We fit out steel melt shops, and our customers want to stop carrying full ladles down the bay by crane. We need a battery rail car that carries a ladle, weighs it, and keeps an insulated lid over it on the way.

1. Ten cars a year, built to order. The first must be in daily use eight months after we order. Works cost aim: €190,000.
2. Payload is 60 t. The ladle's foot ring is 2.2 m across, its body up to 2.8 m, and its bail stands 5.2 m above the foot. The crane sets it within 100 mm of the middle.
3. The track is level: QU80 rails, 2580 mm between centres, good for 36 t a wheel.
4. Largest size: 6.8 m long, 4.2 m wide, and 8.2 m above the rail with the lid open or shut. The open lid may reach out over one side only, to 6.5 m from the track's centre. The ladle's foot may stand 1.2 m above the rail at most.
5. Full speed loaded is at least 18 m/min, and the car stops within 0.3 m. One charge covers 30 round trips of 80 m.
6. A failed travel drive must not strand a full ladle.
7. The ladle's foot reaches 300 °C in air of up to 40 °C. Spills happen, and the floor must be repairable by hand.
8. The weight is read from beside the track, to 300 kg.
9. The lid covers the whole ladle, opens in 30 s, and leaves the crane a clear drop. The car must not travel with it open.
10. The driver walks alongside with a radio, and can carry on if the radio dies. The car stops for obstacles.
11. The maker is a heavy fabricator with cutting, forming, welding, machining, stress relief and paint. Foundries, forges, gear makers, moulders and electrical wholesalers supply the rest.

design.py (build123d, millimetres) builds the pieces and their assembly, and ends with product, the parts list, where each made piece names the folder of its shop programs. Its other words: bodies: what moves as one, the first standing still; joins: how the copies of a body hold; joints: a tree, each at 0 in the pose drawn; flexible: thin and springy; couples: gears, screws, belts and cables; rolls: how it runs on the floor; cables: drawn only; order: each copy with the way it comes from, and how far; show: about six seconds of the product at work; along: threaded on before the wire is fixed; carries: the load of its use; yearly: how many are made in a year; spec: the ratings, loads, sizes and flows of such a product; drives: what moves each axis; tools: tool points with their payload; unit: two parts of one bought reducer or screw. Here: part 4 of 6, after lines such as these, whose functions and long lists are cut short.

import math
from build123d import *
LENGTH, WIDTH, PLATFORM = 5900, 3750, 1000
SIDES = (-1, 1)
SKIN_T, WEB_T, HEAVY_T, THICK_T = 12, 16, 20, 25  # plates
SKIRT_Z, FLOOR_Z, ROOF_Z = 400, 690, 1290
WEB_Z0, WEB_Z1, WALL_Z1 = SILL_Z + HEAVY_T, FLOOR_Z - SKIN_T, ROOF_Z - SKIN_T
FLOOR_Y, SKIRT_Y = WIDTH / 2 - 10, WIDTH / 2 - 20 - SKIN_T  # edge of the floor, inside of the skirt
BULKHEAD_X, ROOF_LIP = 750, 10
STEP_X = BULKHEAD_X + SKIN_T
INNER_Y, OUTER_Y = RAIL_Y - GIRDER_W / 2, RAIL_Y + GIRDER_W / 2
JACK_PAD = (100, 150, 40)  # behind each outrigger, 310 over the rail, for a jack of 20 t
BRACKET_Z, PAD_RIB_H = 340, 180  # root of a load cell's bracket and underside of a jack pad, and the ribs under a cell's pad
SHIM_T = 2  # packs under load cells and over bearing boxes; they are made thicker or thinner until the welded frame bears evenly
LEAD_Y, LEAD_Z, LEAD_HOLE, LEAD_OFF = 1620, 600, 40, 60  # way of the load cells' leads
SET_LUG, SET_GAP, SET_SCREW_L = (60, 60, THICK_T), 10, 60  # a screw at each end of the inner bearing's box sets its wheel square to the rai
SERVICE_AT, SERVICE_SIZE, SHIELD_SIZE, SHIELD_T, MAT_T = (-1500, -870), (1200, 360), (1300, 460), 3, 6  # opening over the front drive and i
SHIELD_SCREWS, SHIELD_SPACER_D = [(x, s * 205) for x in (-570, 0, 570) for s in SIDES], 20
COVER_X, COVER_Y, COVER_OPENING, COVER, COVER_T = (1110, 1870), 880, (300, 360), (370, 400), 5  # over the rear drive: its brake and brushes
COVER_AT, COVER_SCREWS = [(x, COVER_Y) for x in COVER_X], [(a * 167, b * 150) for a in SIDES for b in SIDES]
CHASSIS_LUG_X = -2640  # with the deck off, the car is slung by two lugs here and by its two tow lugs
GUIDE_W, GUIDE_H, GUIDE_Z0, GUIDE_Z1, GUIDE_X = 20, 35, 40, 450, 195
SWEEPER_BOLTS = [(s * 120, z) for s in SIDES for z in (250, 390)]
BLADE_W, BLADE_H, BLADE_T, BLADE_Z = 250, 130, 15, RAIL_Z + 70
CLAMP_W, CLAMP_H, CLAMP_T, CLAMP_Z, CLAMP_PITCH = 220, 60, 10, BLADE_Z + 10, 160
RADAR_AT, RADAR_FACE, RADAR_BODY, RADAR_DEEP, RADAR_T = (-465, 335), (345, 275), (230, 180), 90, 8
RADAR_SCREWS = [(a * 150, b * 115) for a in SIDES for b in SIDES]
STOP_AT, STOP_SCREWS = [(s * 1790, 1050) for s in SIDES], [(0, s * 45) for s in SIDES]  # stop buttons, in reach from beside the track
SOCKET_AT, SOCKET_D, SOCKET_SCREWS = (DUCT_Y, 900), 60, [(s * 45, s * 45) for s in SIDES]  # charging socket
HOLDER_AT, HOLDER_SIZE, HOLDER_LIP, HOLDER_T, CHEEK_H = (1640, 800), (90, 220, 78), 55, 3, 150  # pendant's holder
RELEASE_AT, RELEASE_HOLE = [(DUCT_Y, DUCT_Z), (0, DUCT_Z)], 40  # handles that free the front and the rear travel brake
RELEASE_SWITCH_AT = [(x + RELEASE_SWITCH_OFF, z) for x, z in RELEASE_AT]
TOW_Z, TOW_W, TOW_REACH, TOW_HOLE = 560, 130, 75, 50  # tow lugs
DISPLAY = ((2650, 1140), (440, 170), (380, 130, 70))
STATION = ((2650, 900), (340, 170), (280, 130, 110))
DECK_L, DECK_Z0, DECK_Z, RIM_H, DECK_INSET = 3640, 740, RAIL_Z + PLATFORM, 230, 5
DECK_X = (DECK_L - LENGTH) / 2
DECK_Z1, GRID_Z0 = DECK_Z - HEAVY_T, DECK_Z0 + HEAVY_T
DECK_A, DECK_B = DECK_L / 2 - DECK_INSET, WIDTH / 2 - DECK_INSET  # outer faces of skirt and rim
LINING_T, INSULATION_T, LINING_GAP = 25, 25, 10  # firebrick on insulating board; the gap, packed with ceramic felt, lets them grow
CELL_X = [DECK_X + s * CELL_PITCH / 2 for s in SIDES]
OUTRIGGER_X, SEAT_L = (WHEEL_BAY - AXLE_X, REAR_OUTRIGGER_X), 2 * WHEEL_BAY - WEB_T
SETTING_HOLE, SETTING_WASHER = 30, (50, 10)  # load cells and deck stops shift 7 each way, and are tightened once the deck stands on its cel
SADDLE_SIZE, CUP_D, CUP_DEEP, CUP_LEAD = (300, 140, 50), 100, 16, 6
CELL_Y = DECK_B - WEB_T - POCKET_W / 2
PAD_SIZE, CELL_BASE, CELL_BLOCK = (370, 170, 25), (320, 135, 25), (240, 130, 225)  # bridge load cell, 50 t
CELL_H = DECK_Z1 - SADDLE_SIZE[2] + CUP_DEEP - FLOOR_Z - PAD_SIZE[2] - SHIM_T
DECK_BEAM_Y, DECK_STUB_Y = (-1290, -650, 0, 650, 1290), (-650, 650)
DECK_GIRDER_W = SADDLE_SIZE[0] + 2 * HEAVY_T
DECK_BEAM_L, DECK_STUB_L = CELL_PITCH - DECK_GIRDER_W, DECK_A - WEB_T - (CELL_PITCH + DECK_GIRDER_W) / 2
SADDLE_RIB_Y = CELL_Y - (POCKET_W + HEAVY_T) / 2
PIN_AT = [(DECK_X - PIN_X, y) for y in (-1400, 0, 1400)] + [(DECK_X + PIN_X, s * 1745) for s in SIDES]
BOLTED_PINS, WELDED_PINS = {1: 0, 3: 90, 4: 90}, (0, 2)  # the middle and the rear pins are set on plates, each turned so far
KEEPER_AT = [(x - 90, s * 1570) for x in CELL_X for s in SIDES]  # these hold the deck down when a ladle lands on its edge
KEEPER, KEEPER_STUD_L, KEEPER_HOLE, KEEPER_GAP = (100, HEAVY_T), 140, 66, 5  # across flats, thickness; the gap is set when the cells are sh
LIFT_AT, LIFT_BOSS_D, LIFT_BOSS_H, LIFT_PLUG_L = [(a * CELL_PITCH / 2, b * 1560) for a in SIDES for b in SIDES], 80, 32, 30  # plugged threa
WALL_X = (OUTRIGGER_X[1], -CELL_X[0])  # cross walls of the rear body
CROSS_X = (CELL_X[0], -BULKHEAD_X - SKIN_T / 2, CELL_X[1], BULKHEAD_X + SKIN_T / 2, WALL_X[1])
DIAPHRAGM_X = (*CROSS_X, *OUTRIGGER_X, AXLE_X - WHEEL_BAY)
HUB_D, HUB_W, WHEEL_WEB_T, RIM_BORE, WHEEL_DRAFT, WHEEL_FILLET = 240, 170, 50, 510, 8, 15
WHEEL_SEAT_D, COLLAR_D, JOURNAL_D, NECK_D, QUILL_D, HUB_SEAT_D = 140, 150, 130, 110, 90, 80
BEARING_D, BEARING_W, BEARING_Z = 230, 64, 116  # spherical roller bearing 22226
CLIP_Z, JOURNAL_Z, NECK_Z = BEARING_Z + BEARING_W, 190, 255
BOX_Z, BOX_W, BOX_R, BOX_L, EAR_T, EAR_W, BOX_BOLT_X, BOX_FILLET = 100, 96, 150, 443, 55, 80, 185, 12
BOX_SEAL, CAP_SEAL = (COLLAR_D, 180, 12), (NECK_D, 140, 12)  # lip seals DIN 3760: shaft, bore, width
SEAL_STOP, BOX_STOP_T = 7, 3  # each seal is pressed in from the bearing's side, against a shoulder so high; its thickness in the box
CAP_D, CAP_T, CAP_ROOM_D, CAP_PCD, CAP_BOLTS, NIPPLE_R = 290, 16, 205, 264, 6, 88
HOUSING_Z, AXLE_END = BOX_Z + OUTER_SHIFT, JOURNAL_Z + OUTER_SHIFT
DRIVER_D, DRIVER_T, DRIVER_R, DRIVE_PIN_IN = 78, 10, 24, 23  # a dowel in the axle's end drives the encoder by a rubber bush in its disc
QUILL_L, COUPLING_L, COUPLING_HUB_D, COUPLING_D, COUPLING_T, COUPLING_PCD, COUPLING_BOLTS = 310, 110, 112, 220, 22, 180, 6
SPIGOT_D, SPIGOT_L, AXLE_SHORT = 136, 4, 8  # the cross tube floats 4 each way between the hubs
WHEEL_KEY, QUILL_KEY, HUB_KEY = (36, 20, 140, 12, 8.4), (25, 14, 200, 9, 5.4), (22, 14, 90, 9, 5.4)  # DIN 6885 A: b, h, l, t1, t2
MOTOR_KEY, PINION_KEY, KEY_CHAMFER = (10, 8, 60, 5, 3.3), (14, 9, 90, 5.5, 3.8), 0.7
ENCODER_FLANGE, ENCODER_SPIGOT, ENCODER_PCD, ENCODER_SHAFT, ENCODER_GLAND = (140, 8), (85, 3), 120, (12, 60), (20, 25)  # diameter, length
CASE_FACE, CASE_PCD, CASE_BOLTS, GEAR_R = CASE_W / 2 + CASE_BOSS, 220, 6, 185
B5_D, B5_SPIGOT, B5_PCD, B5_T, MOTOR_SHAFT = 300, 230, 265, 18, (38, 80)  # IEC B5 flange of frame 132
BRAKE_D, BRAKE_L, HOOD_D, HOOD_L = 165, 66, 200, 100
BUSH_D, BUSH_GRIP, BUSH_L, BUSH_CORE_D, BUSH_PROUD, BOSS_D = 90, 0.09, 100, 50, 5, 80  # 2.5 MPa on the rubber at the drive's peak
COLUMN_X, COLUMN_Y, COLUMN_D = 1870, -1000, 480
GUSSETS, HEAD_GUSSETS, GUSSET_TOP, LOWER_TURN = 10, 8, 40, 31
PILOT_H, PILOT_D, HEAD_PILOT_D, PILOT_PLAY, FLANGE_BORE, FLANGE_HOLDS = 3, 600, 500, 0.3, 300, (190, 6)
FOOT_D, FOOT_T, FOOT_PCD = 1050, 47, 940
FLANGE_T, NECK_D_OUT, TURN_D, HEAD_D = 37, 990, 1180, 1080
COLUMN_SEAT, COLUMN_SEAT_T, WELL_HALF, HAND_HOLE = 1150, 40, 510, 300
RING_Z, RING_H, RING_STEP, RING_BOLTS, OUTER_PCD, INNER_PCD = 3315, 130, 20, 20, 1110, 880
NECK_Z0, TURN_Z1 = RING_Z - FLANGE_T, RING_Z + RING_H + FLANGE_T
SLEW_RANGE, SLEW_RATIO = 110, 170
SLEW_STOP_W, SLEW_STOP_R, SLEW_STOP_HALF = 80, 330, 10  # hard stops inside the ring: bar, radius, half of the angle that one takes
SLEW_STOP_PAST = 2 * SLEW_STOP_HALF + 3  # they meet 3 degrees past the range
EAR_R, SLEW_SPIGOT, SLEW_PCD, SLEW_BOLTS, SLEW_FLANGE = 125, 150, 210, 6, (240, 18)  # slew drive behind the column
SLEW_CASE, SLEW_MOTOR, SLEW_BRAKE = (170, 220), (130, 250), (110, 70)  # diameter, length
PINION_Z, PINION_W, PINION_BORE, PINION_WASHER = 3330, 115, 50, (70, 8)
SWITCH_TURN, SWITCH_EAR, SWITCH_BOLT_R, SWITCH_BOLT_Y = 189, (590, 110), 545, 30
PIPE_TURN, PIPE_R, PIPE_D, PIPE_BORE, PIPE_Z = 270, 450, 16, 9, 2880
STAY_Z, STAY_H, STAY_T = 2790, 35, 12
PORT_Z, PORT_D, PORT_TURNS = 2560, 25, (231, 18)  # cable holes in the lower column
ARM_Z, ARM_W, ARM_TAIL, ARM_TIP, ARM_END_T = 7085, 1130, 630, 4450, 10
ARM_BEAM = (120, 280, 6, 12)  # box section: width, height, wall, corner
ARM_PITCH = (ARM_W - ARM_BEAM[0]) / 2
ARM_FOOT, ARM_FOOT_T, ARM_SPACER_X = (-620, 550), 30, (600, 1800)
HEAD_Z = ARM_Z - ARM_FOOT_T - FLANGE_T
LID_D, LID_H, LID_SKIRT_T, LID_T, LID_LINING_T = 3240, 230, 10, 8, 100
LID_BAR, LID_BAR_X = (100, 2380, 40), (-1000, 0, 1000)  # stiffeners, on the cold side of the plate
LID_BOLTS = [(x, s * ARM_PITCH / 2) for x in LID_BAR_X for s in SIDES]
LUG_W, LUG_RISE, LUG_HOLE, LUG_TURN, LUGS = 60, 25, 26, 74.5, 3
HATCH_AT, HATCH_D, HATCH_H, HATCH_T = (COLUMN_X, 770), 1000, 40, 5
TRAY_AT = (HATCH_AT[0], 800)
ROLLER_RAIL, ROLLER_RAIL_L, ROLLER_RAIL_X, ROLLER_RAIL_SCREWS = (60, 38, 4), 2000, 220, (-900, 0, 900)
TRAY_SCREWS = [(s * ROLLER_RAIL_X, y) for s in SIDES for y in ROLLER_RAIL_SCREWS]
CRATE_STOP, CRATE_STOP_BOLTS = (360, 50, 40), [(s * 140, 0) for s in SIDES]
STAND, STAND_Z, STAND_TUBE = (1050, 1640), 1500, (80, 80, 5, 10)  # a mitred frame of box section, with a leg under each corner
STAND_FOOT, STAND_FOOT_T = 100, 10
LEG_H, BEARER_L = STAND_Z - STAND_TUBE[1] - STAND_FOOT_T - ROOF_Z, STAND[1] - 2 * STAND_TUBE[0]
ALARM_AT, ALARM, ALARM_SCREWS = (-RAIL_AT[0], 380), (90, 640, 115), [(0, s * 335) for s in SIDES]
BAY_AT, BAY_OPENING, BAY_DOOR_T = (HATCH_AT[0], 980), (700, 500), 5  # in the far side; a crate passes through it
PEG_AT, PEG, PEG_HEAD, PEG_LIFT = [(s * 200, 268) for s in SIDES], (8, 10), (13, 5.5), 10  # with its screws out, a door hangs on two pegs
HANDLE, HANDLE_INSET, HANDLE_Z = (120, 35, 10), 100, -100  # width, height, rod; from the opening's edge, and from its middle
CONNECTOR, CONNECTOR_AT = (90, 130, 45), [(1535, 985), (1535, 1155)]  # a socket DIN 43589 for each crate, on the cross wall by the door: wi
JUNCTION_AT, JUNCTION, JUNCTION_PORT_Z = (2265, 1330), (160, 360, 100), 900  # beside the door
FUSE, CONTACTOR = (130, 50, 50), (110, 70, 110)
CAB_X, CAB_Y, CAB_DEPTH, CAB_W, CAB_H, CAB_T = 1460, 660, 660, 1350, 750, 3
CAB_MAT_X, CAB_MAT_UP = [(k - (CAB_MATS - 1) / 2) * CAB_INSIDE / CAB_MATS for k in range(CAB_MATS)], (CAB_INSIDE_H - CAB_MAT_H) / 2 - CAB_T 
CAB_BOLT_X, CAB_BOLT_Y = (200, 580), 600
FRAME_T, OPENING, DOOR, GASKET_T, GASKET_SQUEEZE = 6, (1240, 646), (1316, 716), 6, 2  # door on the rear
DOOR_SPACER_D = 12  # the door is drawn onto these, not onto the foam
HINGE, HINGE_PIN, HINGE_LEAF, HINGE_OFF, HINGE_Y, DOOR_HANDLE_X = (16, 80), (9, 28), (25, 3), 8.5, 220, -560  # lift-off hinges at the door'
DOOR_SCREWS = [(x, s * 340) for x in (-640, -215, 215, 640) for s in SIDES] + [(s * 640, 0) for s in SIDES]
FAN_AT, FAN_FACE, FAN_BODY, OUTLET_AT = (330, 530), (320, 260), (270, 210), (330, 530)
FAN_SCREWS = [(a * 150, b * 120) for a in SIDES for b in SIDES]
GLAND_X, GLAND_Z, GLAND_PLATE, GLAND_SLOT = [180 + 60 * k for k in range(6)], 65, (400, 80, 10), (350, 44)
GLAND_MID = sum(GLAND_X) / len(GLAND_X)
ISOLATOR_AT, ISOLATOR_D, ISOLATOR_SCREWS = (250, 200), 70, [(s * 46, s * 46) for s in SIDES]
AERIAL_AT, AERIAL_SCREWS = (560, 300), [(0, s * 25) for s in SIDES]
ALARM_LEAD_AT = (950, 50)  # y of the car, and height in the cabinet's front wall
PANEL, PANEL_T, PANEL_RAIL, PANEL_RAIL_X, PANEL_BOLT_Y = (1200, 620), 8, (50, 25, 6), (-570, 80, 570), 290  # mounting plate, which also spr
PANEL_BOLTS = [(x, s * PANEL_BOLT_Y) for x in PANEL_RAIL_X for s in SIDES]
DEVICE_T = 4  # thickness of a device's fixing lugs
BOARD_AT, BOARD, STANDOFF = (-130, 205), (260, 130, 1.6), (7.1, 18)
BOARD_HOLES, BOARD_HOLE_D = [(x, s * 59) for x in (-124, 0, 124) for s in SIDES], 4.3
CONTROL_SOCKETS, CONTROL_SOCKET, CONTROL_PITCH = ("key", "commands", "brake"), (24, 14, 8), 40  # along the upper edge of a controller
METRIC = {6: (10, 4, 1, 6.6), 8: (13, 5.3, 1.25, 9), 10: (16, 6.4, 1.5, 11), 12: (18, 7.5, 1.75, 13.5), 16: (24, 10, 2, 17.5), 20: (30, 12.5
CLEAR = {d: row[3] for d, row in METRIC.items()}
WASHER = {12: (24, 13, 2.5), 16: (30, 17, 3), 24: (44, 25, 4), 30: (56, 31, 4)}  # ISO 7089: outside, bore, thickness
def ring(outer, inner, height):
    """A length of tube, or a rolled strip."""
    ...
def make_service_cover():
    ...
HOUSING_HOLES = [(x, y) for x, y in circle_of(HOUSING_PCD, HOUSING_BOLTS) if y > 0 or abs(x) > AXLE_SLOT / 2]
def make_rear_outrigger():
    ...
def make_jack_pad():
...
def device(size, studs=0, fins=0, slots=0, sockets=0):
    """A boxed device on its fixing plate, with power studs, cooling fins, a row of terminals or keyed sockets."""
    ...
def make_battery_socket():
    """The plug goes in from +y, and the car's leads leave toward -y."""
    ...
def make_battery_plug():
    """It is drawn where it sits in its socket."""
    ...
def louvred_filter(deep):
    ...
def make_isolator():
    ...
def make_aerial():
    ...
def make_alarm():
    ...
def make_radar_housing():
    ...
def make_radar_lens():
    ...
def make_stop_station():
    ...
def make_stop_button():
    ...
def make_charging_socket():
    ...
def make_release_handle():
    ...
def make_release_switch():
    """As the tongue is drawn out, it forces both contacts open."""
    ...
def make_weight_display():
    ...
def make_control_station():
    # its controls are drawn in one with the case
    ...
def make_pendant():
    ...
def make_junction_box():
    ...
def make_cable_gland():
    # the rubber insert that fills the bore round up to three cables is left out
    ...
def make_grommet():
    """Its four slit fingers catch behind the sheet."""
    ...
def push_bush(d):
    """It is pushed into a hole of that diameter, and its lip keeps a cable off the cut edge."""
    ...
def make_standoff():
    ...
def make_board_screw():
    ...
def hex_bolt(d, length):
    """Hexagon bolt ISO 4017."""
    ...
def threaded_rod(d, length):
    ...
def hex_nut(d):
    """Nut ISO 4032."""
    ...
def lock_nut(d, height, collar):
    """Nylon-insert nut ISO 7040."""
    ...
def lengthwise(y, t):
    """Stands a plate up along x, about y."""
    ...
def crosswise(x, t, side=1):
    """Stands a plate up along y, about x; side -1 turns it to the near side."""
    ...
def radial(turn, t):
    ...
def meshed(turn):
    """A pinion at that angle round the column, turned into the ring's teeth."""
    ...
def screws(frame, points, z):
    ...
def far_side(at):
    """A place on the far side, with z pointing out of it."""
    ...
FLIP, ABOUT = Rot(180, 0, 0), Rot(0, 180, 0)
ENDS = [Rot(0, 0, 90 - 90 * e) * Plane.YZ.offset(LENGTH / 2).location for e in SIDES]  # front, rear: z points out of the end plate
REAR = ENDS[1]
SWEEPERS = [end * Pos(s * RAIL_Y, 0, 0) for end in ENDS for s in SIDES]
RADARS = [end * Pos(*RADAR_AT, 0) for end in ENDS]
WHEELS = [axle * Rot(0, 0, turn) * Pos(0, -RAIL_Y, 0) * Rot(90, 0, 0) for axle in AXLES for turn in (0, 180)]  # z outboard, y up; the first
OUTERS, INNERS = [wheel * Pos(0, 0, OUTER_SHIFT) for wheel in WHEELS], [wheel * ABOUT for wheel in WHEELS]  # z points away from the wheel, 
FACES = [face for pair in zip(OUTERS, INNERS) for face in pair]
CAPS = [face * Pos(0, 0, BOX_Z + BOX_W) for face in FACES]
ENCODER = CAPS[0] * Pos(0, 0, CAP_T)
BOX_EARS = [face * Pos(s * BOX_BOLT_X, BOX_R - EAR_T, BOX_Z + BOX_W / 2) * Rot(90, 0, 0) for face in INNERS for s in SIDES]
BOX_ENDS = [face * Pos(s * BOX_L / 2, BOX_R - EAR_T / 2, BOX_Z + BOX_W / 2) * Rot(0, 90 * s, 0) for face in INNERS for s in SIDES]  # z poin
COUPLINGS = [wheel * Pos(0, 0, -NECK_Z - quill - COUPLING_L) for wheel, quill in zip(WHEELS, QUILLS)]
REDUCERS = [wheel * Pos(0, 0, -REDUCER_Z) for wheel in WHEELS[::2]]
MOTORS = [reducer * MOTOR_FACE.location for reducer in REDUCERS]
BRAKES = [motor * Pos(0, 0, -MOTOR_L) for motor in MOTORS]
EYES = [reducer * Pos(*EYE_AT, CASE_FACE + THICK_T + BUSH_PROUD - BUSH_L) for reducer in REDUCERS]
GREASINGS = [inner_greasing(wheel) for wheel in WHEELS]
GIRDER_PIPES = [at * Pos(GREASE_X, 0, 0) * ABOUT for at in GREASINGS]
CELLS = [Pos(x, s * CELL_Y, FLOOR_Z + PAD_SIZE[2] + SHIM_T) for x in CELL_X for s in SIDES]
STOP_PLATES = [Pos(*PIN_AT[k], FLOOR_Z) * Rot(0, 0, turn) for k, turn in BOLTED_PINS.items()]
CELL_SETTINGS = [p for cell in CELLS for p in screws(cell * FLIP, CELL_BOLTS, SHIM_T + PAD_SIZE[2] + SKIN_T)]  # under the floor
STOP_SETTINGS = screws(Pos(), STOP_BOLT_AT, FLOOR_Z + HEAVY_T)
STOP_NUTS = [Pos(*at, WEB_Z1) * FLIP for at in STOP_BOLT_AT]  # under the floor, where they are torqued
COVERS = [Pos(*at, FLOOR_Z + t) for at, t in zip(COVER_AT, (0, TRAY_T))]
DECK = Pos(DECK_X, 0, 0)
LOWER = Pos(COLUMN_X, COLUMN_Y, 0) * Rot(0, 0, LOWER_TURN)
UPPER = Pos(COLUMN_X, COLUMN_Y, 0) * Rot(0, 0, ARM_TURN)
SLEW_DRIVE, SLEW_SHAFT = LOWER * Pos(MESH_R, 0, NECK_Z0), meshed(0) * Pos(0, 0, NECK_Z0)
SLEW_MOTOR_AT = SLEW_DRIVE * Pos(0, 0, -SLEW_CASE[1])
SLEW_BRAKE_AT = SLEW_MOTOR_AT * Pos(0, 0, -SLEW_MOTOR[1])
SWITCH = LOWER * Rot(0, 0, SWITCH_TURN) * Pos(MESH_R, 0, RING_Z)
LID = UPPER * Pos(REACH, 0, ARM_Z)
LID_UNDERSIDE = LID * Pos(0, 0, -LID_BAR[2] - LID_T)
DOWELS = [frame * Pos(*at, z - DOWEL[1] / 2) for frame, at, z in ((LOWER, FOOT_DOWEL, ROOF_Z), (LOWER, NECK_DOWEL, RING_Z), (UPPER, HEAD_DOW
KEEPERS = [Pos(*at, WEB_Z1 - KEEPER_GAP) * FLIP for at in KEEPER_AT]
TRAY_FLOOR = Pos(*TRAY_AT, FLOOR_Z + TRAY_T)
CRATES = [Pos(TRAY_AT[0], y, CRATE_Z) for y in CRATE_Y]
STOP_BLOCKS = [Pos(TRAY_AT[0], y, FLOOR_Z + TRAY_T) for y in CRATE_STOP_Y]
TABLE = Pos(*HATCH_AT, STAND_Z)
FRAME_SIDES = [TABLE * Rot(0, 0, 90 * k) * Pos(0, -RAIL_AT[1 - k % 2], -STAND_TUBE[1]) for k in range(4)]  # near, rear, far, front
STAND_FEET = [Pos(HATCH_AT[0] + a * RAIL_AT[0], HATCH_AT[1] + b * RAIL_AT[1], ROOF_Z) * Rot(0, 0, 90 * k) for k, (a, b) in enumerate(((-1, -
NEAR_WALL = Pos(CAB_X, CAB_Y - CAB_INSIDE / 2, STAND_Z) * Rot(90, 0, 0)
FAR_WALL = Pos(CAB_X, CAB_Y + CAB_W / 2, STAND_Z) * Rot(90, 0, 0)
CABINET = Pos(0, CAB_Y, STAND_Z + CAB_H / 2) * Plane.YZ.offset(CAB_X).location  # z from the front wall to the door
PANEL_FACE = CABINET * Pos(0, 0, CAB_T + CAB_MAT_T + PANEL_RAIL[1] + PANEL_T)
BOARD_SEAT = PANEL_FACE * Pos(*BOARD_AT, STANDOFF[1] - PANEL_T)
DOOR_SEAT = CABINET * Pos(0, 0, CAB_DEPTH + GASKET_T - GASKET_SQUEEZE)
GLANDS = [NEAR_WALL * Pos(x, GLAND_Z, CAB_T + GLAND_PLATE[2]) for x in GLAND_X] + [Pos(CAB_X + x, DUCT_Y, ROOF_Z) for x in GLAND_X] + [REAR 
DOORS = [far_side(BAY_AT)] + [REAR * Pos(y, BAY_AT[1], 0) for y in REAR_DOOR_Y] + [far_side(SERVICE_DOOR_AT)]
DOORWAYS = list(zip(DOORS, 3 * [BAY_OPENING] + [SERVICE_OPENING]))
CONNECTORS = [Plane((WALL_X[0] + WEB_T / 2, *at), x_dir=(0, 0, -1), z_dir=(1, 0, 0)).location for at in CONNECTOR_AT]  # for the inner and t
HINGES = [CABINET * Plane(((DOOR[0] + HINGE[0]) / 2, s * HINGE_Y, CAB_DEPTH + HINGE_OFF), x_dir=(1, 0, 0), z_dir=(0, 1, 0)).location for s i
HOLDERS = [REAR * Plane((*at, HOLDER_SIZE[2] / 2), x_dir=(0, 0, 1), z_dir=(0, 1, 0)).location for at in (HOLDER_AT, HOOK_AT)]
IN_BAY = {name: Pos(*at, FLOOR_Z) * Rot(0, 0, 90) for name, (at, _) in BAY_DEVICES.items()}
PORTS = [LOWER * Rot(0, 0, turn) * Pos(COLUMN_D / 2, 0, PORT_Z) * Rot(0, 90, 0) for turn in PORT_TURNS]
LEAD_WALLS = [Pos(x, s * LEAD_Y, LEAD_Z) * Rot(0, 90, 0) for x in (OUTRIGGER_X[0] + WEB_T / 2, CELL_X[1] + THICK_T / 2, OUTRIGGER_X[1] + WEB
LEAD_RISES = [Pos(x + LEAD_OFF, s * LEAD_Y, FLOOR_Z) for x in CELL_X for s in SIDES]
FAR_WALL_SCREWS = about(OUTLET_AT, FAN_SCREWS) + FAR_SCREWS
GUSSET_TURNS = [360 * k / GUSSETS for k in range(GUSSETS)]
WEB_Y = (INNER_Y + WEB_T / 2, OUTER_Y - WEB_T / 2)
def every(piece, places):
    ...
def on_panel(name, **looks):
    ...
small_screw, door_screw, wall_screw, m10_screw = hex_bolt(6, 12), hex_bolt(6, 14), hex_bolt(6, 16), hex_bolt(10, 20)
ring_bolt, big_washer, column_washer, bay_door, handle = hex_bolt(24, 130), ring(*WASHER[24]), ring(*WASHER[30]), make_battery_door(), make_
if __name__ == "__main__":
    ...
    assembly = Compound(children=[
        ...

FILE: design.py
        *every(make_rear_outrigger(), [crosswise(OUTRIGGER_X[1], WEB_T, s) for s in SIDES]),  # Rear outrigger
        *every(make_jack_pad(), [Pos(x + (WEB_T + JACK_PAD[0]) / 2, s * (OUTER_Y + JACK_PAD[1] / 2), BRACKET_Z) for s in SIDES for x in OUTRIGGER_X]),  # Jack pad
        *every(make_cell_bracket(), [crosswise(x, THICK_T, s) for s in SIDES for x in CELL_X]),  # Cell bracket
        *every(make_pad_rib(), [Pos(x, s * CELL_Y, 0) * radial(turn, HEAVY_T) for s in SIDES for x in CELL_X for turn in (0, 180)]),  # Pad rib
        *every(push_bush(LEAD_HOLE), LEAD_WALLS + LEAD_RISES),  # Lead bush
        lengthwise(-SKIRT_Y - SKIN_T / 2, SKIN_T) * make_near_side(),  # Near side-1

        lengthwise(SKIRT_Y + SKIN_T / 2, SKIN_T) * make_far_side(),  # Far side-1
        ENDS[0] * Pos(0, 0, -HEAVY_T) * make_front_plate(),  # Front plate-1
        REAR * Pos(0, 0, -HEAVY_T) * make_rear_plate(),  # Rear plate-1
        *every(make_tow_lug(), [Pos(LENGTH / 2, 0, TOW_Z) * lengthwise(s * WEB_Y[0], THICK_T) for s in SIDES]),  # Tow lug
        *every(make_tow_lug(), [Pos(CHASSIS_LUG_X, 0, FLOOR_Z) * lengthwise(s * WEB_Y[0], THICK_T) * Rot(0, 0, 90) for s in SIDES]),  # Lifting lug
        crosswise(BULKHEAD_X + SKIN_T / 2, SKIN_T) * Pos(0, (FLOOR_Z + WALL_Z1) / 2, 0) * make_bulkhead(),  # Bulkhead-1
        *every(make_cross_wall(), [crosswise(x, WEB_T) for x in WALL_X]),  # Cross wall
        *every(make_well_wall(), [lengthwise(COLUMN_Y + s * WELL_HALF, WEB_T) for s in SIDES]),  # Well wall
        Pos(COLUMN_X, COLUMN_Y, WALL_Z1 - COLUMN_SEAT_T) * make_column_seat(),  # Column seat-1
        Pos(0, 0, WALL_Z1) * make_roof(),  # Roof-1
        *every(make_cell_pad(), [cell * Pos(0, 0, -SHIM_T - PAD_SIZE[2]) for cell in CELLS]),  # Cell pad
        *every(make_deck_stop(), screws(Pos(), PIN_AT, FLOOR_Z)),  # Deck stop
        *every(make_stop_foot(), screws(Pos(), PIN_AT, FLOOR_Z)),  # Stop foot
        *every(make_stop_plate(), STOP_PLATES),  # Stop plate
        *every(make_setting_washer(), CELL_SETTINGS + STOP_SETTINGS),  # Setting washer
        *every(hex_bolt(16, 65), [at * Pos(0, 0, SETTING_WASHER[1]) for at in STOP_SETTINGS]),  # Stop plate bolt
        *every(ring(*WASHER[16]), STOP_NUTS),  # Stop plate washer
        *every(hex_nut(16), [at * Pos(0, 0, WASHER[16][2]) for at in STOP_NUTS]),  # Stop plate nut
        Pos(*SERVICE_AT, FLOOR_Z) * make_heat_mat(),  # Heat mat-1
        *every(ring(SHIELD_SPACER_D, CLEAR[10], MAT_T), screws(Pos(*SERVICE_AT, FLOOR_Z), SHIELD_SCREWS, 0)),  # Shield spacer
        Pos(*SERVICE_AT, FLOOR_Z + MAT_T) * make_heat_shield(),  # Heat shield-1
        *every(m10_screw, screws(Pos(*SERVICE_AT, FLOOR_Z), SHIELD_SCREWS, MAT_T + SHIELD_T)),  # Shield screw
        *every(make_service_cover(), COVERS),  # Service cover
        *every(m10_screw, [p for cover in COVERS for p in screws(cover, COVER_SCREWS, COVER_T)]),  # Cover screw
        # rail sweepers
        *every(make_sweeper_guide(), [at * Pos(s * GUIDE_X, (GUIDE_Z0 + GUIDE_Z1) / 2, 0) for at in SWEEPERS for s in SIDES]),  # Sweeper guide
        *every(make_sweeper_plate(), SWEEPERS),  # Sweeper plate
        *every(ring(*WASHER[12]), [p for at in SWEEPERS for p in screws(at, SWEEPER_BOLTS, SKIN_T)]),  # Sweeper washer
        *every(hex_bolt(12, 30), [p for at in SWEEPERS for p in screws(at, SWEEPER_BOLTS, SKIN_T + WASHER[12][2])]),  # Sweeper bolt
        *every(make_sweeper_blade(), [at * Pos(0, BLADE_Z, SKIN_T) for at in SWEEPERS]),  # Sweeper blade
        *every(make_blade_clamp(), [at * Pos(0, CLAMP_Z, SKIN_T + BLADE_T) for at in SWEEPERS]),  # Blade clamp
        *every(hex_bolt(10, 35), [at * Pos(s * CLAMP_PITCH / 2, CLAMP_Z, SKIN_T + BLADE_T + CLAMP_T) for at in SWEEPERS for s in SIDES]),  # Blade bolt
        # wheelsets
        *every(make_wheel(), WHEELS),  # Wheel
        *every(make_drive_axle(), WHEELS[::2]),  # Drive axle
        *every(make_plain_axle(), WHEELS[1::2]),  # Plain axle
        *every(parallel_key(WHEEL_KEY), [wheel * Pos(0, WHEEL_SEAT_D / 2 - WHEEL_KEY[3], 0) * KEY_SEAT for wheel in WHEELS]),  # Wheel key
        *every(parallel_key(QUILL_KEY), [reducer * Pos(0, QUILL_D / 2 - QUILL_KEY[3], 0) * KEY_SEAT for reducer in REDUCERS]),  # Reducer key
        *every(parallel_key(HUB_KEY), [hub * Pos(0, HUB_SEAT_D / 2 - HUB_KEY[3], (COUPLING_L + AXLE_SHORT) / 2) * KEY_SEAT for hub in COUPLINGS]),  # Hub key
        *every(make_wheel_spacer(), [face * Pos(0, 0, HUB_W / 2) for face in INNERS]),  # Wheel spacer
        *every(make_bearing_box(), [face * Pos(0, 0, BOX_Z) for face in INNERS]),  # Bearing box
        *every(make_bearing_housing(), [face * Pos(0, 0, BOX_Z) for face in OUTERS]),  # Bearing housing
        *every(hex_bolt(16, 60), [p for cap in CAPS[::2] for p in screws(cap, HOUSING_HOLES, 0)]),  # Housing bolt
        *every(lip_seal(BOX_SEAL), [face * Pos(0, 0, BOX_Z + BOX_STOP_T + BOX_SEAL[2]) * FLIP for face in FACES]),  # Box seal
        *every(make_bearing_outer(), [face * Pos(0, 0, BEARING_Z + BEARING_W / 2) for face in FACES]),  # Bearing outer ring
        *every(make_bearing_inner(), [face * Pos(0, 0, BEARING_Z + BEARING_W / 2) for face in FACES]),  # Bearing inner ring
        *every(make_circlip(), [face * Pos(0, 0, CLIP_Z) for face in FACES]),  # Circlip
        *every(make_blind_cap(), CAPS[2::2]),  # Blind cap
        CAPS[0] * make_encoder_cap(),  # Encoder cap-1
        WHEELS[0] * Pos(DRIVER_R, 0, AXLE_END - DRIVE_PIN_IN) * make_dowel(),  # Drive pin-1
        ENCODER * make_encoder_housing(),  # Encoder housing-1
        ENCODER * make_encoder_shaft(),  # Encoder shaft-1
        ENCODER * Pos(DRIVER_R, 0, DRIVER_TOP - DRIVER_T) * make_encoder_bush(),  # Encoder bush-1
        *every(wall_screw, screws(ENCODER, ENCODER_HOLES, ENCODER_FLANGE[1])),  # Encoder screw
        *every(make_seal_cap(), CAPS[1::2]),  # Seal cap
        *every(lip_seal(CAP_SEAL), [cap * Pos(0, 0, CAP_SEAL[2]) * FLIP for cap in CAPS[1::2]]),  # Cap seal
        *every(hex_bolt(12, 35), [p for cap in CAPS for p in screws(cap, CAP_HOLES, CAP_T)]),  # Cap bolt
        *every(make_grease_nipple(), [cap * Pos(0, NIPPLE_R, CAP_T) for cap in CAPS[::2]] + [pipe * Pos(0, 0, PIPE_L) for pipe in GIRDER_PIPES] + [LOWER * Pos(*PIPE_AT, PIPE_Z) * FLIP]),  # Grease nipple
        *every(make_grease_elbow(), GREASINGS + [pipe * FLIP for pipe in GIRDER_PIPES]),  # Grease elbow
        *every(make_box_shim(), [face * Pos(0, BOX_R, BOX_Z + BOX_W / 2) * Rot(-90, 0, 0) for face in INNERS]),  # Box shim
        *every(big_washer, BOX_EARS),  # Box washer
        *every(hex_bolt(24, 90), [ear * Pos(0, 0, WASHER[24][2]) for ear in BOX_EARS]),  # Box bolt
        *every(hex_bolt(16, SET_SCREW_L), [end * Pos(0, 0, SET_SCREW_L) for end in BOX_ENDS]),  # Setting screw
        *every(hex_nut(16), [end * Pos(0, 0, SET_GAP + SET_LUG[2]) for end in BOX_ENDS]),  # Setting nut
        *every(make_coupling_hub(), COUPLINGS),  # Coupling hub
        *every(make_coupling_sleeve(), COUPLINGS),  # Coupling sleeve
        *every(make_tube_flange(), [hub * FLIP for hub in COUPLINGS]),  # Tube flange
        *every(make_cross_tube(), [hub * FLIP * Pos(0, 0, COUPLING_T) for hub in COUPLINGS[::2]]),  # Cross tube
        *every(hex_bolt(16, 45), [p for hub in COUPLINGS for p in screws(hub * FLIP, COUPLING_HOLES, COUPLING_T)]),  # Coupling bolt
        # travel drives
        *every(make_reducer_housing(), REDUCERS),  # Reducer housing
        *every(make_reducer_output(), REDUCERS),  # Reducer output
        *every(make_reducer_input(), MOTORS),  # Reducer input
        *every(make_motor_stator(), MOTORS),  # Motor stator
        *every(make_motor_rotor(), MOTORS),  # Motor rotor
        *every(brake_magnet(BRAKE_D, BRAKE_L), BRAKES),  # Brake magnet
        *every(brake_disc(BRAKE_D, 30), BRAKES),  # Brake disc
        *every(make_brake_hood(), BRAKES),  # Brake hood
        *every(hex_bolt(12, 35), [p for motor in MOTORS for p in screws(motor * FLIP, B5_HOLES, B5_T)]),  # Motor bolt
        *every(make_torque_arm(), [reducer * Pos(0, 0, CASE_FACE) for reducer in REDUCERS]),  # Torque arm
        *every(hex_bolt(16, 45), [p for reducer in REDUCERS for p in screws(reducer, CASE_HOLES, CASE_FACE + THICK_T)]),  # Torque arm bolt
        *every(make_torque_eye(), [eye * Pos(0, 0, BUSH_PROUD) for eye in EYES]),  # Torque eye
        *every(make_torque_bush(), EYES),  # Torque bush
        *every(big_washer, [eye * FLIP for eye in EYES]),  # Torque washer
        *every(hex_bolt(24, 140), [eye * FLIP * Pos(0, 0, WASHER[24][2]) for eye in EYES]),  # Torque bolt
        # weighing deck
        *every(make_cell_shim(), [cell * Pos(0, 0, -SHIM_T) for cell in CELLS]),  # Cell shim
        *every(make_load_cell(), CELLS),  # Load cell
        *every(hex_bolt(16, 70), [at * Pos(0, 0, SETTING_WASHER[1]) for at in CELL_SETTINGS]),  # Cell bolt
        *every(make_cell_insulator(), [cell * Pos(0, 0, CELL_H - CUP_DEEP) * FLIP for cell in CELLS]),  # Cell insulator
        DECK * Pos(0, 0, DECK_Z1) * make_deck_plate(),  # Deck plate-1
        *every(make_deck_web(), [crosswise(x + s * (DECK_GIRDER_W - HEAVY_T) / 2, HEAVY_T) for x in CELL_X for s in SIDES]),  # Deck web
        *every(make_deck_rib(), [Pos(x, 0, 0) * lengthwise(y, HEAVY_T) for x in CELL_X for y in (-SADDLE_RIB_Y, SADDLE_RIB_Y, *DECK_BEAM_Y[1:4])]),  # Deck rib
        *every(make_deck_flange(), [Pos(x, 0, DECK_Z0) for x in CELL_X]),  # Deck flange
        *every(make_cell_saddle(), [Pos(x, s * CELL_Y, DECK_Z1 - SADDLE_SIZE[2]) * FLIP for x in CELL_X for s in SIDES]),  # Cell saddle
        *every(make_deck_beam(), [Pos(DECK_X, y, GRID_Z0) for y in DECK_BEAM_Y]),  # Deck beam
        *every(make_deck_stub(), [DECK * Pos(s * (DECK_A - WEB_T - DECK_STUB_L / 2), y, GRID_Z0) for s in SIDES for y in DECK_STUB_Y]),  # Deck stub
        *every(make_deck_side(), [DECK * lengthwise(s * (DECK_B - WEB_T / 2), WEB_T) for s in SIDES]),  # Deck side
        *every(make_deck_end(), [DECK * crosswise(s * (DECK_A - WEB_T / 2), WEB_T) * Pos(0, (DECK_Z0 + DECK_Z1) / 2, 0) for s in SIDES]),  # Deck end
        *every(make_stop_socket(), [Pos(*PIN_AT[k], DECK_Z0) for k in BOLTED_PINS]),  # Stop socket
        *every(make_guide_socket(), [Pos(*PIN_AT[k], DECK_Z0) for k in WELDED_PINS]),  # Guide socket
        *every(make_rim_side(), [DECK * lengthwise(s * (DECK_B - SKIN_T / 2), SKIN_T) * Pos(0, DECK_Z + RIM_H / 2, 0) for s in SIDES]),  # Rim side
        *every(make_rim_end(), [DECK * crosswise(s * (DECK_A - SKIN_T / 2), SKIN_T) * Pos(0, DECK_Z + RIM_H / 2, 0) for s in SIDES]),  # Rim end
        *every(make_rim_gusset(), [DECK * Pos(x, y, DECK_Z) * radial(turn, SKIN_T) for x, y, turn in RIM_GUSSETS]),  # Rim gusset
        *every(make_lifting_boss(), screws(DECK, LIFT_AT, DECK_Z1 - LIFT_BOSS_H)),  # Lifting boss
        *every(make_lifting_plug(), screws(DECK, LIFT_AT, DECK_Z)),  # Lifting plug
        DECK * Pos(0, 0, DECK_Z) * make_deck_insulation(),  # Deck insulation-1
        DECK * Pos(0, 0, DECK_Z + INSULATION_T) * make_deck_lining(),  # Deck lining-1
        *every(make_keeper(), KEEPERS),  # Keeper
        *every(threaded_rod(20, KEEPER_STUD_L), screws(Pos(), KEEPER_AT, GRID_Z0)),  # Keeper stud
        *every(hex_nut(20), [Pos(*at, DECK_Z0) * FLIP for at in KEEPER_AT] + [keeper * Pos(0, 0, KEEPER[1]) for keeper in KEEPERS]),  # Keeper nut
        # lower column and slew drive
        LOWER * Pos(0, 0, ROOF_Z + FOOT_T) * FLIP * make_foot_flange(),  # Foot flange-1
        LOWER * Pos(0, 0, ROOF_Z + FOOT_T) * make_lower_tube(),  # Lower tube-1
        *every(push_bush(PORT_D), PORTS),  # Port bush
        LOWER * Pos(0, 0, NECK_Z0) * make_neck_flange(),  # Neck flange-1
        *every(make_foot_gusset(), [LOWER * Pos(0, 0, ROOF_Z + FOOT_T) * radial(turn, HEAVY_T) for turn in GUSSET_TURNS]),  # Foot gusset
        *every(make_neck_gusset(), [LOWER * Pos(0, 0, NECK_Z0) * FLIP * radial(turn, HEAVY_T) for turn in GUSSET_TURNS]),  # Neck gusset
        *every(column_washer, screws(LOWER, FOOT_HOLES, ROOF_Z + FOOT_T)),  # Foot washer
        *every(hex_bolt(30, 100), screws(LOWER, FOOT_HOLES, ROOF_Z + FOOT_T + WASHER[30][2])),  # Foot bolt
        *every(make_dowel(), DOWELS),  # Dowel
        *every(make_grease_pipe(), [LOWER * Pos(*PIPE_AT, PIPE_Z)] + GIRDER_PIPES),  # Grease pipe
        LOWER * radial(PIPE_TURN, STAY_T) * make_pipe_stay(),  # Pipe stay-1
        *every(make_slew_stop(), [UPPER * Rot(0, 0, turn) * Pos(SLEW_STOP_R, 0, RING_Z + PILOT_H) * Rot(0, 0, -90) for turn in (-SLEW_STOP_PAST, SLEW_RANGE + SLEW_STOP_PAST)] + [UPPER * Pos(SLEW_STOP_R, 0, RING_Z + RING_H - PILOT_H) * Rot(0, 0, -90) * ABOUT]),  # Slew stop
        LOWER * Pos(0, 0, RING_Z) * make_ring_inner(),  # Inner slewing ring-1
        UPPER * Pos(0, 0, RING_Z) * make_ring_outer(),  # Toothed slewing ring-1
        *every(big_washer, screws(LOWER * Pos(0, 0, NECK_Z0) * FLIP, INNER_HOLES, 0)),  # Inner ring washer
        *every(ring_bolt, screws(LOWER * Pos(0, 0, NECK_Z0) * FLIP, INNER_HOLES, WASHER[24][2])),  # Inner ring bolt
        SLEW_DRIVE * make_slew_reducer(),  # Slew reducer-1
        SLEW_SHAFT * make_slew_output(),  # Slew output-1
        SLEW_MOTOR_AT * make_slew_stator(),  # Slew stator-1
        SLEW_MOTOR_AT * make_slew_rotor(),  # Slew rotor-1
        SLEW_BRAKE_AT * Rot(0, 0, 90) * brake_magnet(*SLEW_BRAKE),  # Slew brake magnet-1
        SLEW_BRAKE_AT * brake_disc(SLEW_BRAKE[0], 14),  # Slew brake disc-1
        *every(hex_bolt(12, 35), screws(SLEW_DRIVE * FLIP, SLEW_HOLES, SLEW_FLANGE[1])),  # Slew drive bolt
        SLEW_SHAFT * Pos(0, PINION_BORE / 2 - PINION_KEY[3], SLEW_SHOULDER + PINION_W / 2) * KEY_SEAT * parallel_key(PINION_KEY),  # Pinion key-1
        SLEW_SHAFT * Pos(0, 0, SLEW_SHOULDER) * make_slew_pinion(),  # Slew pinion-1
        SLEW_SHAFT * Pos(0, 0, SLEW_SHOULDER + PINION_W) * make_pinion_washer(),  # Pinion washer-1
        SLEW_SHAFT * Pos(0, 0, SLEW_SHOULDER + PINION_W + PINION_WASHER[1]) * hex_bolt(12, 35),  # Pinion bolt-1
        SWITCH * make_limit_switch(),  # Limit switch-1
        meshed(SWITCH_TURN) * Pos(0, 0, RING_Z) * make_switch_pinion(),  # Switch pinion-1
        *every(hex_bolt(10, 35), [LOWER * Pos(x, y, NECK_Z0 - SKIN_T) * FLIP for x, y in SWITCH_HOLES]),  # Switch bolt
        # upper column, arm and lid
        UPPER * Pos(0, 0, TURN_Z1) * FLIP * make_turning_flange(),  # Turning flange-1
        UPPER * Pos(0, 0, TURN_Z1) * make_upper_tube(),  # Upper tube-1
        UPPER * Pos(0, 0, HEAD_Z) * make_head_flange(),  # Head flange-1
        UPPER * Pos(0, 0, HEAD_Z + FLANGE_T + PILOT_H) * make_column_cap(),  # Column cap-1
        *every(make_ring_gusset(), [UPPER * Pos(0, 0, TURN_Z1) * radial(turn, HEAVY_T) for turn in GUSSET_TURNS]),  # Ring gusset

        *every(make_head_gusset(), [UPPER * Pos(0, 0, HEAD_Z) * FLIP * radial(360 * k / HEAD_GUSSETS, HEAVY_T) for k in range(HEAD_GUSSETS)]),  # Head gusset
        *every(big_washer, screws(UPPER, OUTER_HOLES, TURN_Z1)),  # Outer ring washer
        *every(ring_bolt, screws(UPPER, OUTER_HOLES, TURN_Z1 + WASHER[24][2])),  # Outer ring bolt
        *every(column_washer, screws(UPPER * Pos(0, 0, HEAD_Z) * FLIP, HEAD_HOLES, 0)),  # Head washer
        *every(hex_bolt(30, 80), screws(UPPER * Pos(0, 0, HEAD_Z) * FLIP, HEAD_HOLES, WASHER[30][2])),  # Head bolt
        UPPER * Pos(0, 0, ARM_Z - ARM_FOOT_T) * make_arm_foot(),  # Arm foot-1
        *every(make_arm_beam(), [UPPER * Pos((ARM_TIP - ARM_TAIL) / 2, k * ARM_PITCH, ARM_Z) for k in (-1, 0, 1)]),  # Arm beam
        *every(make_arm_spacer(), [UPPER * Pos(x, s * ARM_PITCH / 2, ARM_Z) * Rot(0, 0, 90) for x in ARM_SPACER_X for s in SIDES]),  # Arm spacer
        *every(make_arm_end(), [UPPER * crosswise(x, ARM_END_T) * Pos(0, ARM_Z + ARM_BEAM[1] / 2, 0) for x in (-ARM_TAIL - ARM_END_T / 2, ARM_TIP + ARM_END_T / 2)]),  # Arm end
        *every(make_arm_tie(), screws(LID, LID_BOLTS, 0)),  # Arm tie
        *every(big_washer, screws(LID, LID_BOLTS, THICK_T)),  # Lid washer
        *every(hex_bolt(24, 65), screws(LID, LID_BOLTS, THICK_T + WASHER[24][2])),  # Lid bolt
        LID_UNDERSIDE * make_lid_plate(),  # Lid plate-1
        LID * Pos(0, 0, -LID_H) * make_lid_skirt(),  # Lid skirt-1
        *every(make_lid_bar(), [LID * Pos(x, 0, -LID_BAR[2]) for x in LID_BAR_X]),  # Lid bar
        *every(make_lid_lug(), [LID * Rot(0, 0, LUG_TURN + 360 * k / LUGS) * crosswise((LID_D + WEB_T) / 2, WEB_T) for k in range(LUGS)]),  # Lid lug
        *every(make_lining_anchor(), [LID_UNDERSIDE * at for at in ANCHORS]),  # Lining anchor
        LID_UNDERSIDE * make_lid_lining(),  # Lid lining-1
        # battery bay, hatch and stand
        Pos(*TRAY_AT, FLOOR_Z) * make_battery_tray(),  # Battery tray-1
        *every(make_roller_rail(), [TRAY_FLOOR * Pos(s * ROLLER_RAIL_X, 0, 0) * Rot(0, 0, 90) for s in SIDES]),  # Roller rail
        *every(m10_screw, screws(TRAY_FLOOR, TRAY_SCREWS, ROLLER_RAIL[2])),  # Rail screw
        *every(make_battery(), CRATES),  # Battery
        *every(make_stop_block(), STOP_BLOCKS),  # Stop block
        *every(make_crate_stop(), [block * Pos(0, 0, CRATE_STOP[2]) for block in STOP_BLOCKS]),  # Crate stop
        *every(hex_bolt(16, 70), [p for block in STOP_BLOCKS for p in screws(block, CRATE_STOP_BOLTS, 2 * CRATE_STOP[2])]),  # Crate stop bolt
        Pos(*JUNCTION_AT, FLOOR_Z) * make_junction_box(),  # Junction box-1
        IN_BAY["Main fuse"] * device(FUSE, studs=2),  # Main fuse-1
        IN_BAY["Charge contactor"] * device(CONTACTOR, studs=2),  # Charge contactor-1
        IN_BAY["Charge fuse"] * device(FUSE, studs=2),  # Charge fuse-1
        *every(small_screw, screws(Pos(), FLOOR_SCREWS, FLOOR_Z + DEVICE_T)),  # Floor screw
        *every(make_battery_socket(), CONNECTORS),  # Battery socket
        *every(small_screw, [p for at in CONNECTORS for p in screws(at, lugs(CONNECTOR), DEVICE_T)]),  # Socket screw
        *every(make_battery_plug(), CONNECTORS),  # Battery plug
        DOORS[0] * bay_door,  # Battery door-1
        *every(bay_door, DOORS[1:3]),  # Rear door
        DOORS[3] * make_service_door(),  # Service door-1
        *every(handle, [door * Pos(s * (opening[0] / 2 - HANDLE_INSET), HANDLE_Z, BAY_DOOR_T) * Rot(0, 0, 90) for door, opening in DOORWAYS for s in SIDES]),  # Door handle
        *every(make_door_peg(), [p for door in DOORS for p in screws(door, PEG_AT, 0)]),  # Door peg
        *every(hex_bolt(10, 16), [p for door, opening in DOORWAYS for p in screws(door, door_screws(opening), BAY_DOOR_T)]),  # Bay screw
        Pos(*HATCH_AT, ROOF_Z) * make_coaming(),  # Coaming-1
        Pos(*HATCH_AT, ROOF_Z + HATCH_H) * make_hatch_plate(),  # Hatch plate-1
        Pos(*HATCH_AT, ROOF_Z + 2) * make_hatch_rim(),  # Hatch rim-1
        FRAME_SIDES[3] * make_stand_front(),  # Stand front-1
        FRAME_SIDES[1] * make_stand_back(),  # Stand back-1
        *every(make_stand_end(), FRAME_SIDES[::2]),  # Stand end
        *every(make_stand_bearer(), [Pos(CAB_X + x, HATCH_AT[1], STAND_Z) * Rot(0, 0, 90) * FLIP for x in CAB_BOLT_X]),  # Stand bearer
        *every(make_stand_leg(), [at * Pos(-STAND_TUBE[1] / 2, 0, STAND_FOOT_T + LEG_H / 2) * Rot(0, 90, 0) for at in STAND_FEET]),  # Stand leg
        *every(make_stand_foot(), STAND_FEET),  # Stand foot
        *every(m10_screw, screws(Pos(), STAND_SCREWS, ROOF_Z + STAND_FOOT_T)),  # Stand screw
        TABLE * Pos(*ALARM_AT, 0) * make_alarm(),  # Alarm-1
        *every(small_screw, screws(TABLE * Pos(*ALARM_AT, 0), ALARM_SCREWS, DEVICE_T)),  # Alarm screw
        # cabinet
        CABINET * Rot(0, 0, -90) * make_cabinet_shell(),  # Cabinet shell-1
        *every(make_cabinet_mat(), [CABINET * Pos(x, CAB_MAT_UP, CAB_T) for x in CAB_MAT_X]),  # Cabinet mat
        NEAR_WALL * make_near_wall(),  # Near wall-1
        FAR_WALL * make_far_wall(),  # Far wall-1
        NEAR_WALL * Pos(GLAND_MID, GLAND_Z, CAB_T) * make_gland_plate(),  # Gland plate-1
        CABINET * Pos(0, 0, CAB_LEG) * make_door_frame(),  # Door frame-1
        CABINET * Pos(0, 0, CAB_DEPTH) * make_door_gasket(),  # Door gasket-1
        *every(ring(DOOR_SPACER_D, CLEAR[6], GASKET_T - GASKET_SQUEEZE), screws(CABINET, DOOR_SCREWS, CAB_DEPTH)),  # Door spacer
        DOOR_SEAT * make_door(),  # Door-1
        *every(make_hinge_pin(), [hinge * Rot(0, 0, -90) for hinge in HINGES]),  # Hinge pin
        *every(make_hinge_socket(), HINGES),  # Hinge socket
        DOOR_SEAT * Pos(DOOR_HANDLE_X, 0, CAB_T) * Rot(0, 0, 90) * handle,  # Cabinet handle-1
        *every(door_screw, screws(DOOR_SEAT, DOOR_SCREWS, CAB_T)),  # Door screw
        *every(hex_bolt(8, 12), screws(TABLE, STAND_CAB_HOLES, CAB_T)),  # Cabinet bolt
        *every(make_panel_rail(), [PANEL_FACE * Pos(x, 0, -PANEL_T) * Rot(0, 0, 90) * FLIP for x in PANEL_RAIL_X]),  # Panel rail
        PANEL_FACE * Pos(0, 0, -PANEL_T) * make_mounting_panel(),  # Mounting panel-1
        *every(door_screw, screws(PANEL_FACE, PANEL_BOLTS, 0)),  # Panel bolt
        *on_panel("Fuse block", studs=4),  # Fuse block
        *on_panel("Control fuses", studs=4),  # Control fuses
        *on_panel("Main contactor", studs=2),  # Main contactor
        *on_panel("Terminal block", slots=24),  # Terminal block
        *on_panel("Travel controller", studs=4, fins=10, sockets=len(CONTROL_SOCKETS)),  # Travel controller
        *on_panel("Slew controller", studs=4, fins=8, sockets=len(CONTROL_SOCKETS)),  # Slew controller
        *on_panel("Converter", fins=12, slots=4),  # Converter
        *on_panel("Safety relay", slots=8),  # Safety relay
        *on_panel("Weighing transmitter", slots=8),  # Weighing transmitter
        *on_panel("Radio receiver", slots=10),  # Radio receiver
        *every(small_screw, screws(PANEL_FACE, PANEL_SCREWS, DEVICE_T)),  # Device screw
        *every(make_standoff(), screws(BOARD_SEAT, BOARD_HOLES, -STANDOFF[1])),  # Standoff
        BOARD_SEAT * make_interlock_board(),  # Interlock board-1
        *every(make_board_screw(), screws(BOARD_SEAT, BOARD_HOLES, BOARD[2])),  # Board screw
        NEAR_WALL * Pos(*FAN_AT, CAB_T) * louvred_filter(100),  # Filter fan-1
        *every(wall_screw, screws(NEAR_WALL * Pos(*FAN_AT, CAB_T), FAN_SCREWS, DEVICE_T)),  # Fan screw
        FAR_WALL * Pos(*OUTLET_AT, 0) * ABOUT * louvred_filter(25),  # Outlet filter-1
        FAR_WALL * Pos(*ISOLATOR_AT, 0) * ABOUT * make_isolator(),  # Isolator-1
        FAR_WALL * Pos(*AERIAL_AT, 0) * ABOUT * make_aerial(),  # Aerial-1
        *every(wall_screw, [FAR_WALL * Pos(x, y, -DEVICE_T) * ABOUT for x, y in FAR_WALL_SCREWS]),  # Far wall screw
        *every(lock_nut(6, 5.2, 1.8), screws(NEAR_WALL * Pos(*FAN_AT, 0) * FLIP, FAN_SCREWS, 0) + screws(FAR_WALL, FAR_WALL_SCREWS, CAB_T)),  # Wall nut
        *every(make_cable_gland(), GLANDS),  # Cable gland
        Pos(CAB_X, ALARM_LEAD_AT[0], STAND_Z + ALARM_LEAD_AT[1]) * Rot(0, 90, 0) * make_grommet(),  # Grommet-1
        # sensors and controls on the end plates and the far side
        *every(make_radar_housing(), RADARS),  # Radar housing
        *every(make_radar_lens(), [radar * Pos(0, 0, -25) for radar in RADARS]),  # Radar lens
        *every(hex_bolt(10, 25), [p for radar in RADARS for p in screws(radar, RADAR_SCREWS, RADAR_T)]),  # Radar screw
        *every(make_stop_station(), screws(REAR, STOP_AT, 0)),  # Stop station
        *every(make_stop_button(), screws(REAR, STOP_AT, 55)),  # Stop button
        REAR * Pos(*SOCKET_AT, 0) * make_charging_socket(),  # Charging socket-1
        *every(make_release_handle(), screws(REAR, RELEASE_AT, 0)),  # Release handle
        *every(make_release_switch(), screws(REAR, RELEASE_SWITCH_AT, 0)),  # Release switch
        *every(make_pendant_holder(), HOLDERS),  # Pendant holder
        *every(make_holder_cheek(), [HOLDERS[0] * lengthwise(s * (HOLDER_SIZE[0] + HOLDER_T) / 2, HOLDER_T) for s in SIDES]),  # Holder cheek
        REAR * Pos(*HOLDER_AT, 0) * Pos(0, HOLDER_T, 12) * make_pendant(),  # Pendant-1
        *every(small_screw, screws(REAR, REAR_SCREWS[:-4], DEVICE_T) + screws(REAR, REAR_SCREWS[-4:], HOLDER_T)),  # Rear screw
        far_side(DISPLAY[0]) * make_weight_display(),  # Weight display-1
        far_side(STATION[0]) * make_control_station(),  # Control station-1
        *every(small_screw, [p for at, face, _ in (DISPLAY, STATION) for p in screws(far_side(at), corner_screws(face), DEVICE_T)]),  # Side screw
    ])


# ================================================================ lists for the product
YELLOW, GREY, BLUE, HEARTH = "#f3c60d paint", "#8ea5b8 paint", "#1b86d6 paint", "#b4977a paint"
S355, S235, C45, CRMO = "structural steel S355", "mild steel S235", "steel C45", "alloy steel 42CrMo4"
ABOVE, BELOW, AHEAD, BEHIND, NEAR, FAR = [0, 0, 1], [0, 0, -1], [-1, 0, 0], [1, 0, 0], [0, -1, 0], [0, 1, 0]


def made(material, finish, *names):
    return {name: {"folder": name.lower().replace(" ", "_").replace("-", "_"), "material": material, "finish": finish} for name in names}


def bought(what, material, finish, grams, threads=None):
    return {"bought": what, "material": material, "finish": finish, "grams": grams, **({"threads": threads} if threads else {})}


def standard(what, *names, finish="zinc steel"):
    return {name: {"bought": what, "finish": finish} for name in names}


def tapped(d, points, z0, z1, frame=Pos()):
    return [{"male": False, "d": d, "pitch": METRIC[d][2], "from": place(frame, x, y, z0), "to": place(frame, x, y, z1)} for x, y in points]


def threaded(d, pitch, length):
    return [{"male": True, "d": d, "pitch": pitch, "from": [0, 0, 0], "to": [0, 0, -length]}]


def place(frame, x=0, y=0, z=0):
    return [round(v, 3) for v in (frame * Pos(x, y, z)).position]


def way(frame, x=0, y=0, z=1):
    return [round(b - a, 6) for a, b in zip(frame.position, (frame * Pos(x, y, z)).position)]


def one(name, k=0):
    """Copy number k of a piece, counted from 0."""
    return f"{name}-{k + 1}"


def lot(name, count, k=0):
    """The k-th lot of so many copies."""
    return [one(name, k * count + i) for i in range(count)]


def each(*names):
    return [one(name) for name in names]


def weld(pieces, *onto):
    """MAG fillet welds from each of the pieces to each of the others."""
    return [[piece, other, "weld"] for piece in ([pieces] if isinstance(pieces, str) else pieces) for other in onto]


def put(copies, come, travel):
    return {"put": [copies] if isinstance(copies, str) else copies, "from": come, "travel": travel}


def axle_of(w):
    return one("Plain axle" if w % 2 else "Drive axle", w // 2)


def cap_of(f):
    return one("Seal cap", f // 2) if f % 2 else one("Blind cap", f // 2 - 1) if f else "Encoder cap-1"


def housing_of(f):
    return one("Bearing box" if f % 2 else "Bearing housing", f // 2)


def girder_of(frame):
    """0 on the near side, 1 on the far side."""
    return int(frame.position.Y > 0)


def web_of(f):
    return one("Inner web" if f % 2 else "Outer web", girder_of(FACES[f]))


def floor_at(x):
    return "Front floor-1" if x < STEP_X else "Rear floor-1"


FLOORS, END_PLATES, SIDE_PLATES = each("Front floor", "Rear floor"), each("Front plate", "Rear plate"), each("Near side", "Far side")
WEBS = lot("Inner web", 2) + lot("Outer web", 2)
FIXED_FEET, DOOR_NAMES = [one("Stop foot", k) for k in WELDED_PINS], ["Battery door-1", *lot("Rear door", 2), "Service door-1"]
JOINS = weld(WEBS + SIDE_PLATES, *FLOORS, *END_PLATES) + weld(FLOORS[0], FLOORS[1], END_PLATES[0]) + weld(FLOORS[1], END_PLATES[1])
for g in range(2):
    webs = one("Inner web", g), one("Outer web", g)
    JOINS += weld(lot("Diaphragm", len(DIAPHRAGM_X), g) + [one("Middle flange", g)] + lot("End flange", 2, g), *webs)
    JOINS += weld(lot("Cross beam", len(CROSS_X)), webs[0]) + weld(lot("Cross flange", len(CROSS_X))[1:4], one("Middle flange", g))
    JOINS += weld("Cross flange-1", one("End flange", 2 * g)) + weld("Cross flange-5", one("End flange", 2 * g + 1))
    outriggers = one("Front outrigger", g), one("Rear outrigger", g)
    JOINS += [j for bracket, x in zip([*outriggers, *lot("Cell bracket", 2, g)], [*OUTRIGGER_X, *CELL_X]) for j in weld(bracket, webs[1], SIDE_PLATES[g], floor_at(x))]
    JOINS += weld(outriggers[0], one("Web doubler", g))
    JOINS += weld(one("Torque boss", g), webs[0]) + weld(SIDE_PLATES[g], "Bulkhead-1", "Roof-1", *lot("Cross wall", 2))
    JOINS += [j for k in range(2) for j in weld(one("Jack pad", 2 * g + k), outriggers[k], webs[1])]
    JOINS += weld(one("Cross wall", g), "Rear floor-1", "Column seat-1", *lot("Well wall", 2)) + weld(one("Well wall", g), "Rear floor-1", "Column seat-1")
    JOINS += weld(lot("Sweeper guide", 4, g), END_PLATES[g])
for k, x in enumerate(CROSS_X):
    JOINS += weld(one("Cross beam", k), one("Cross flange", k), floor_at(x))
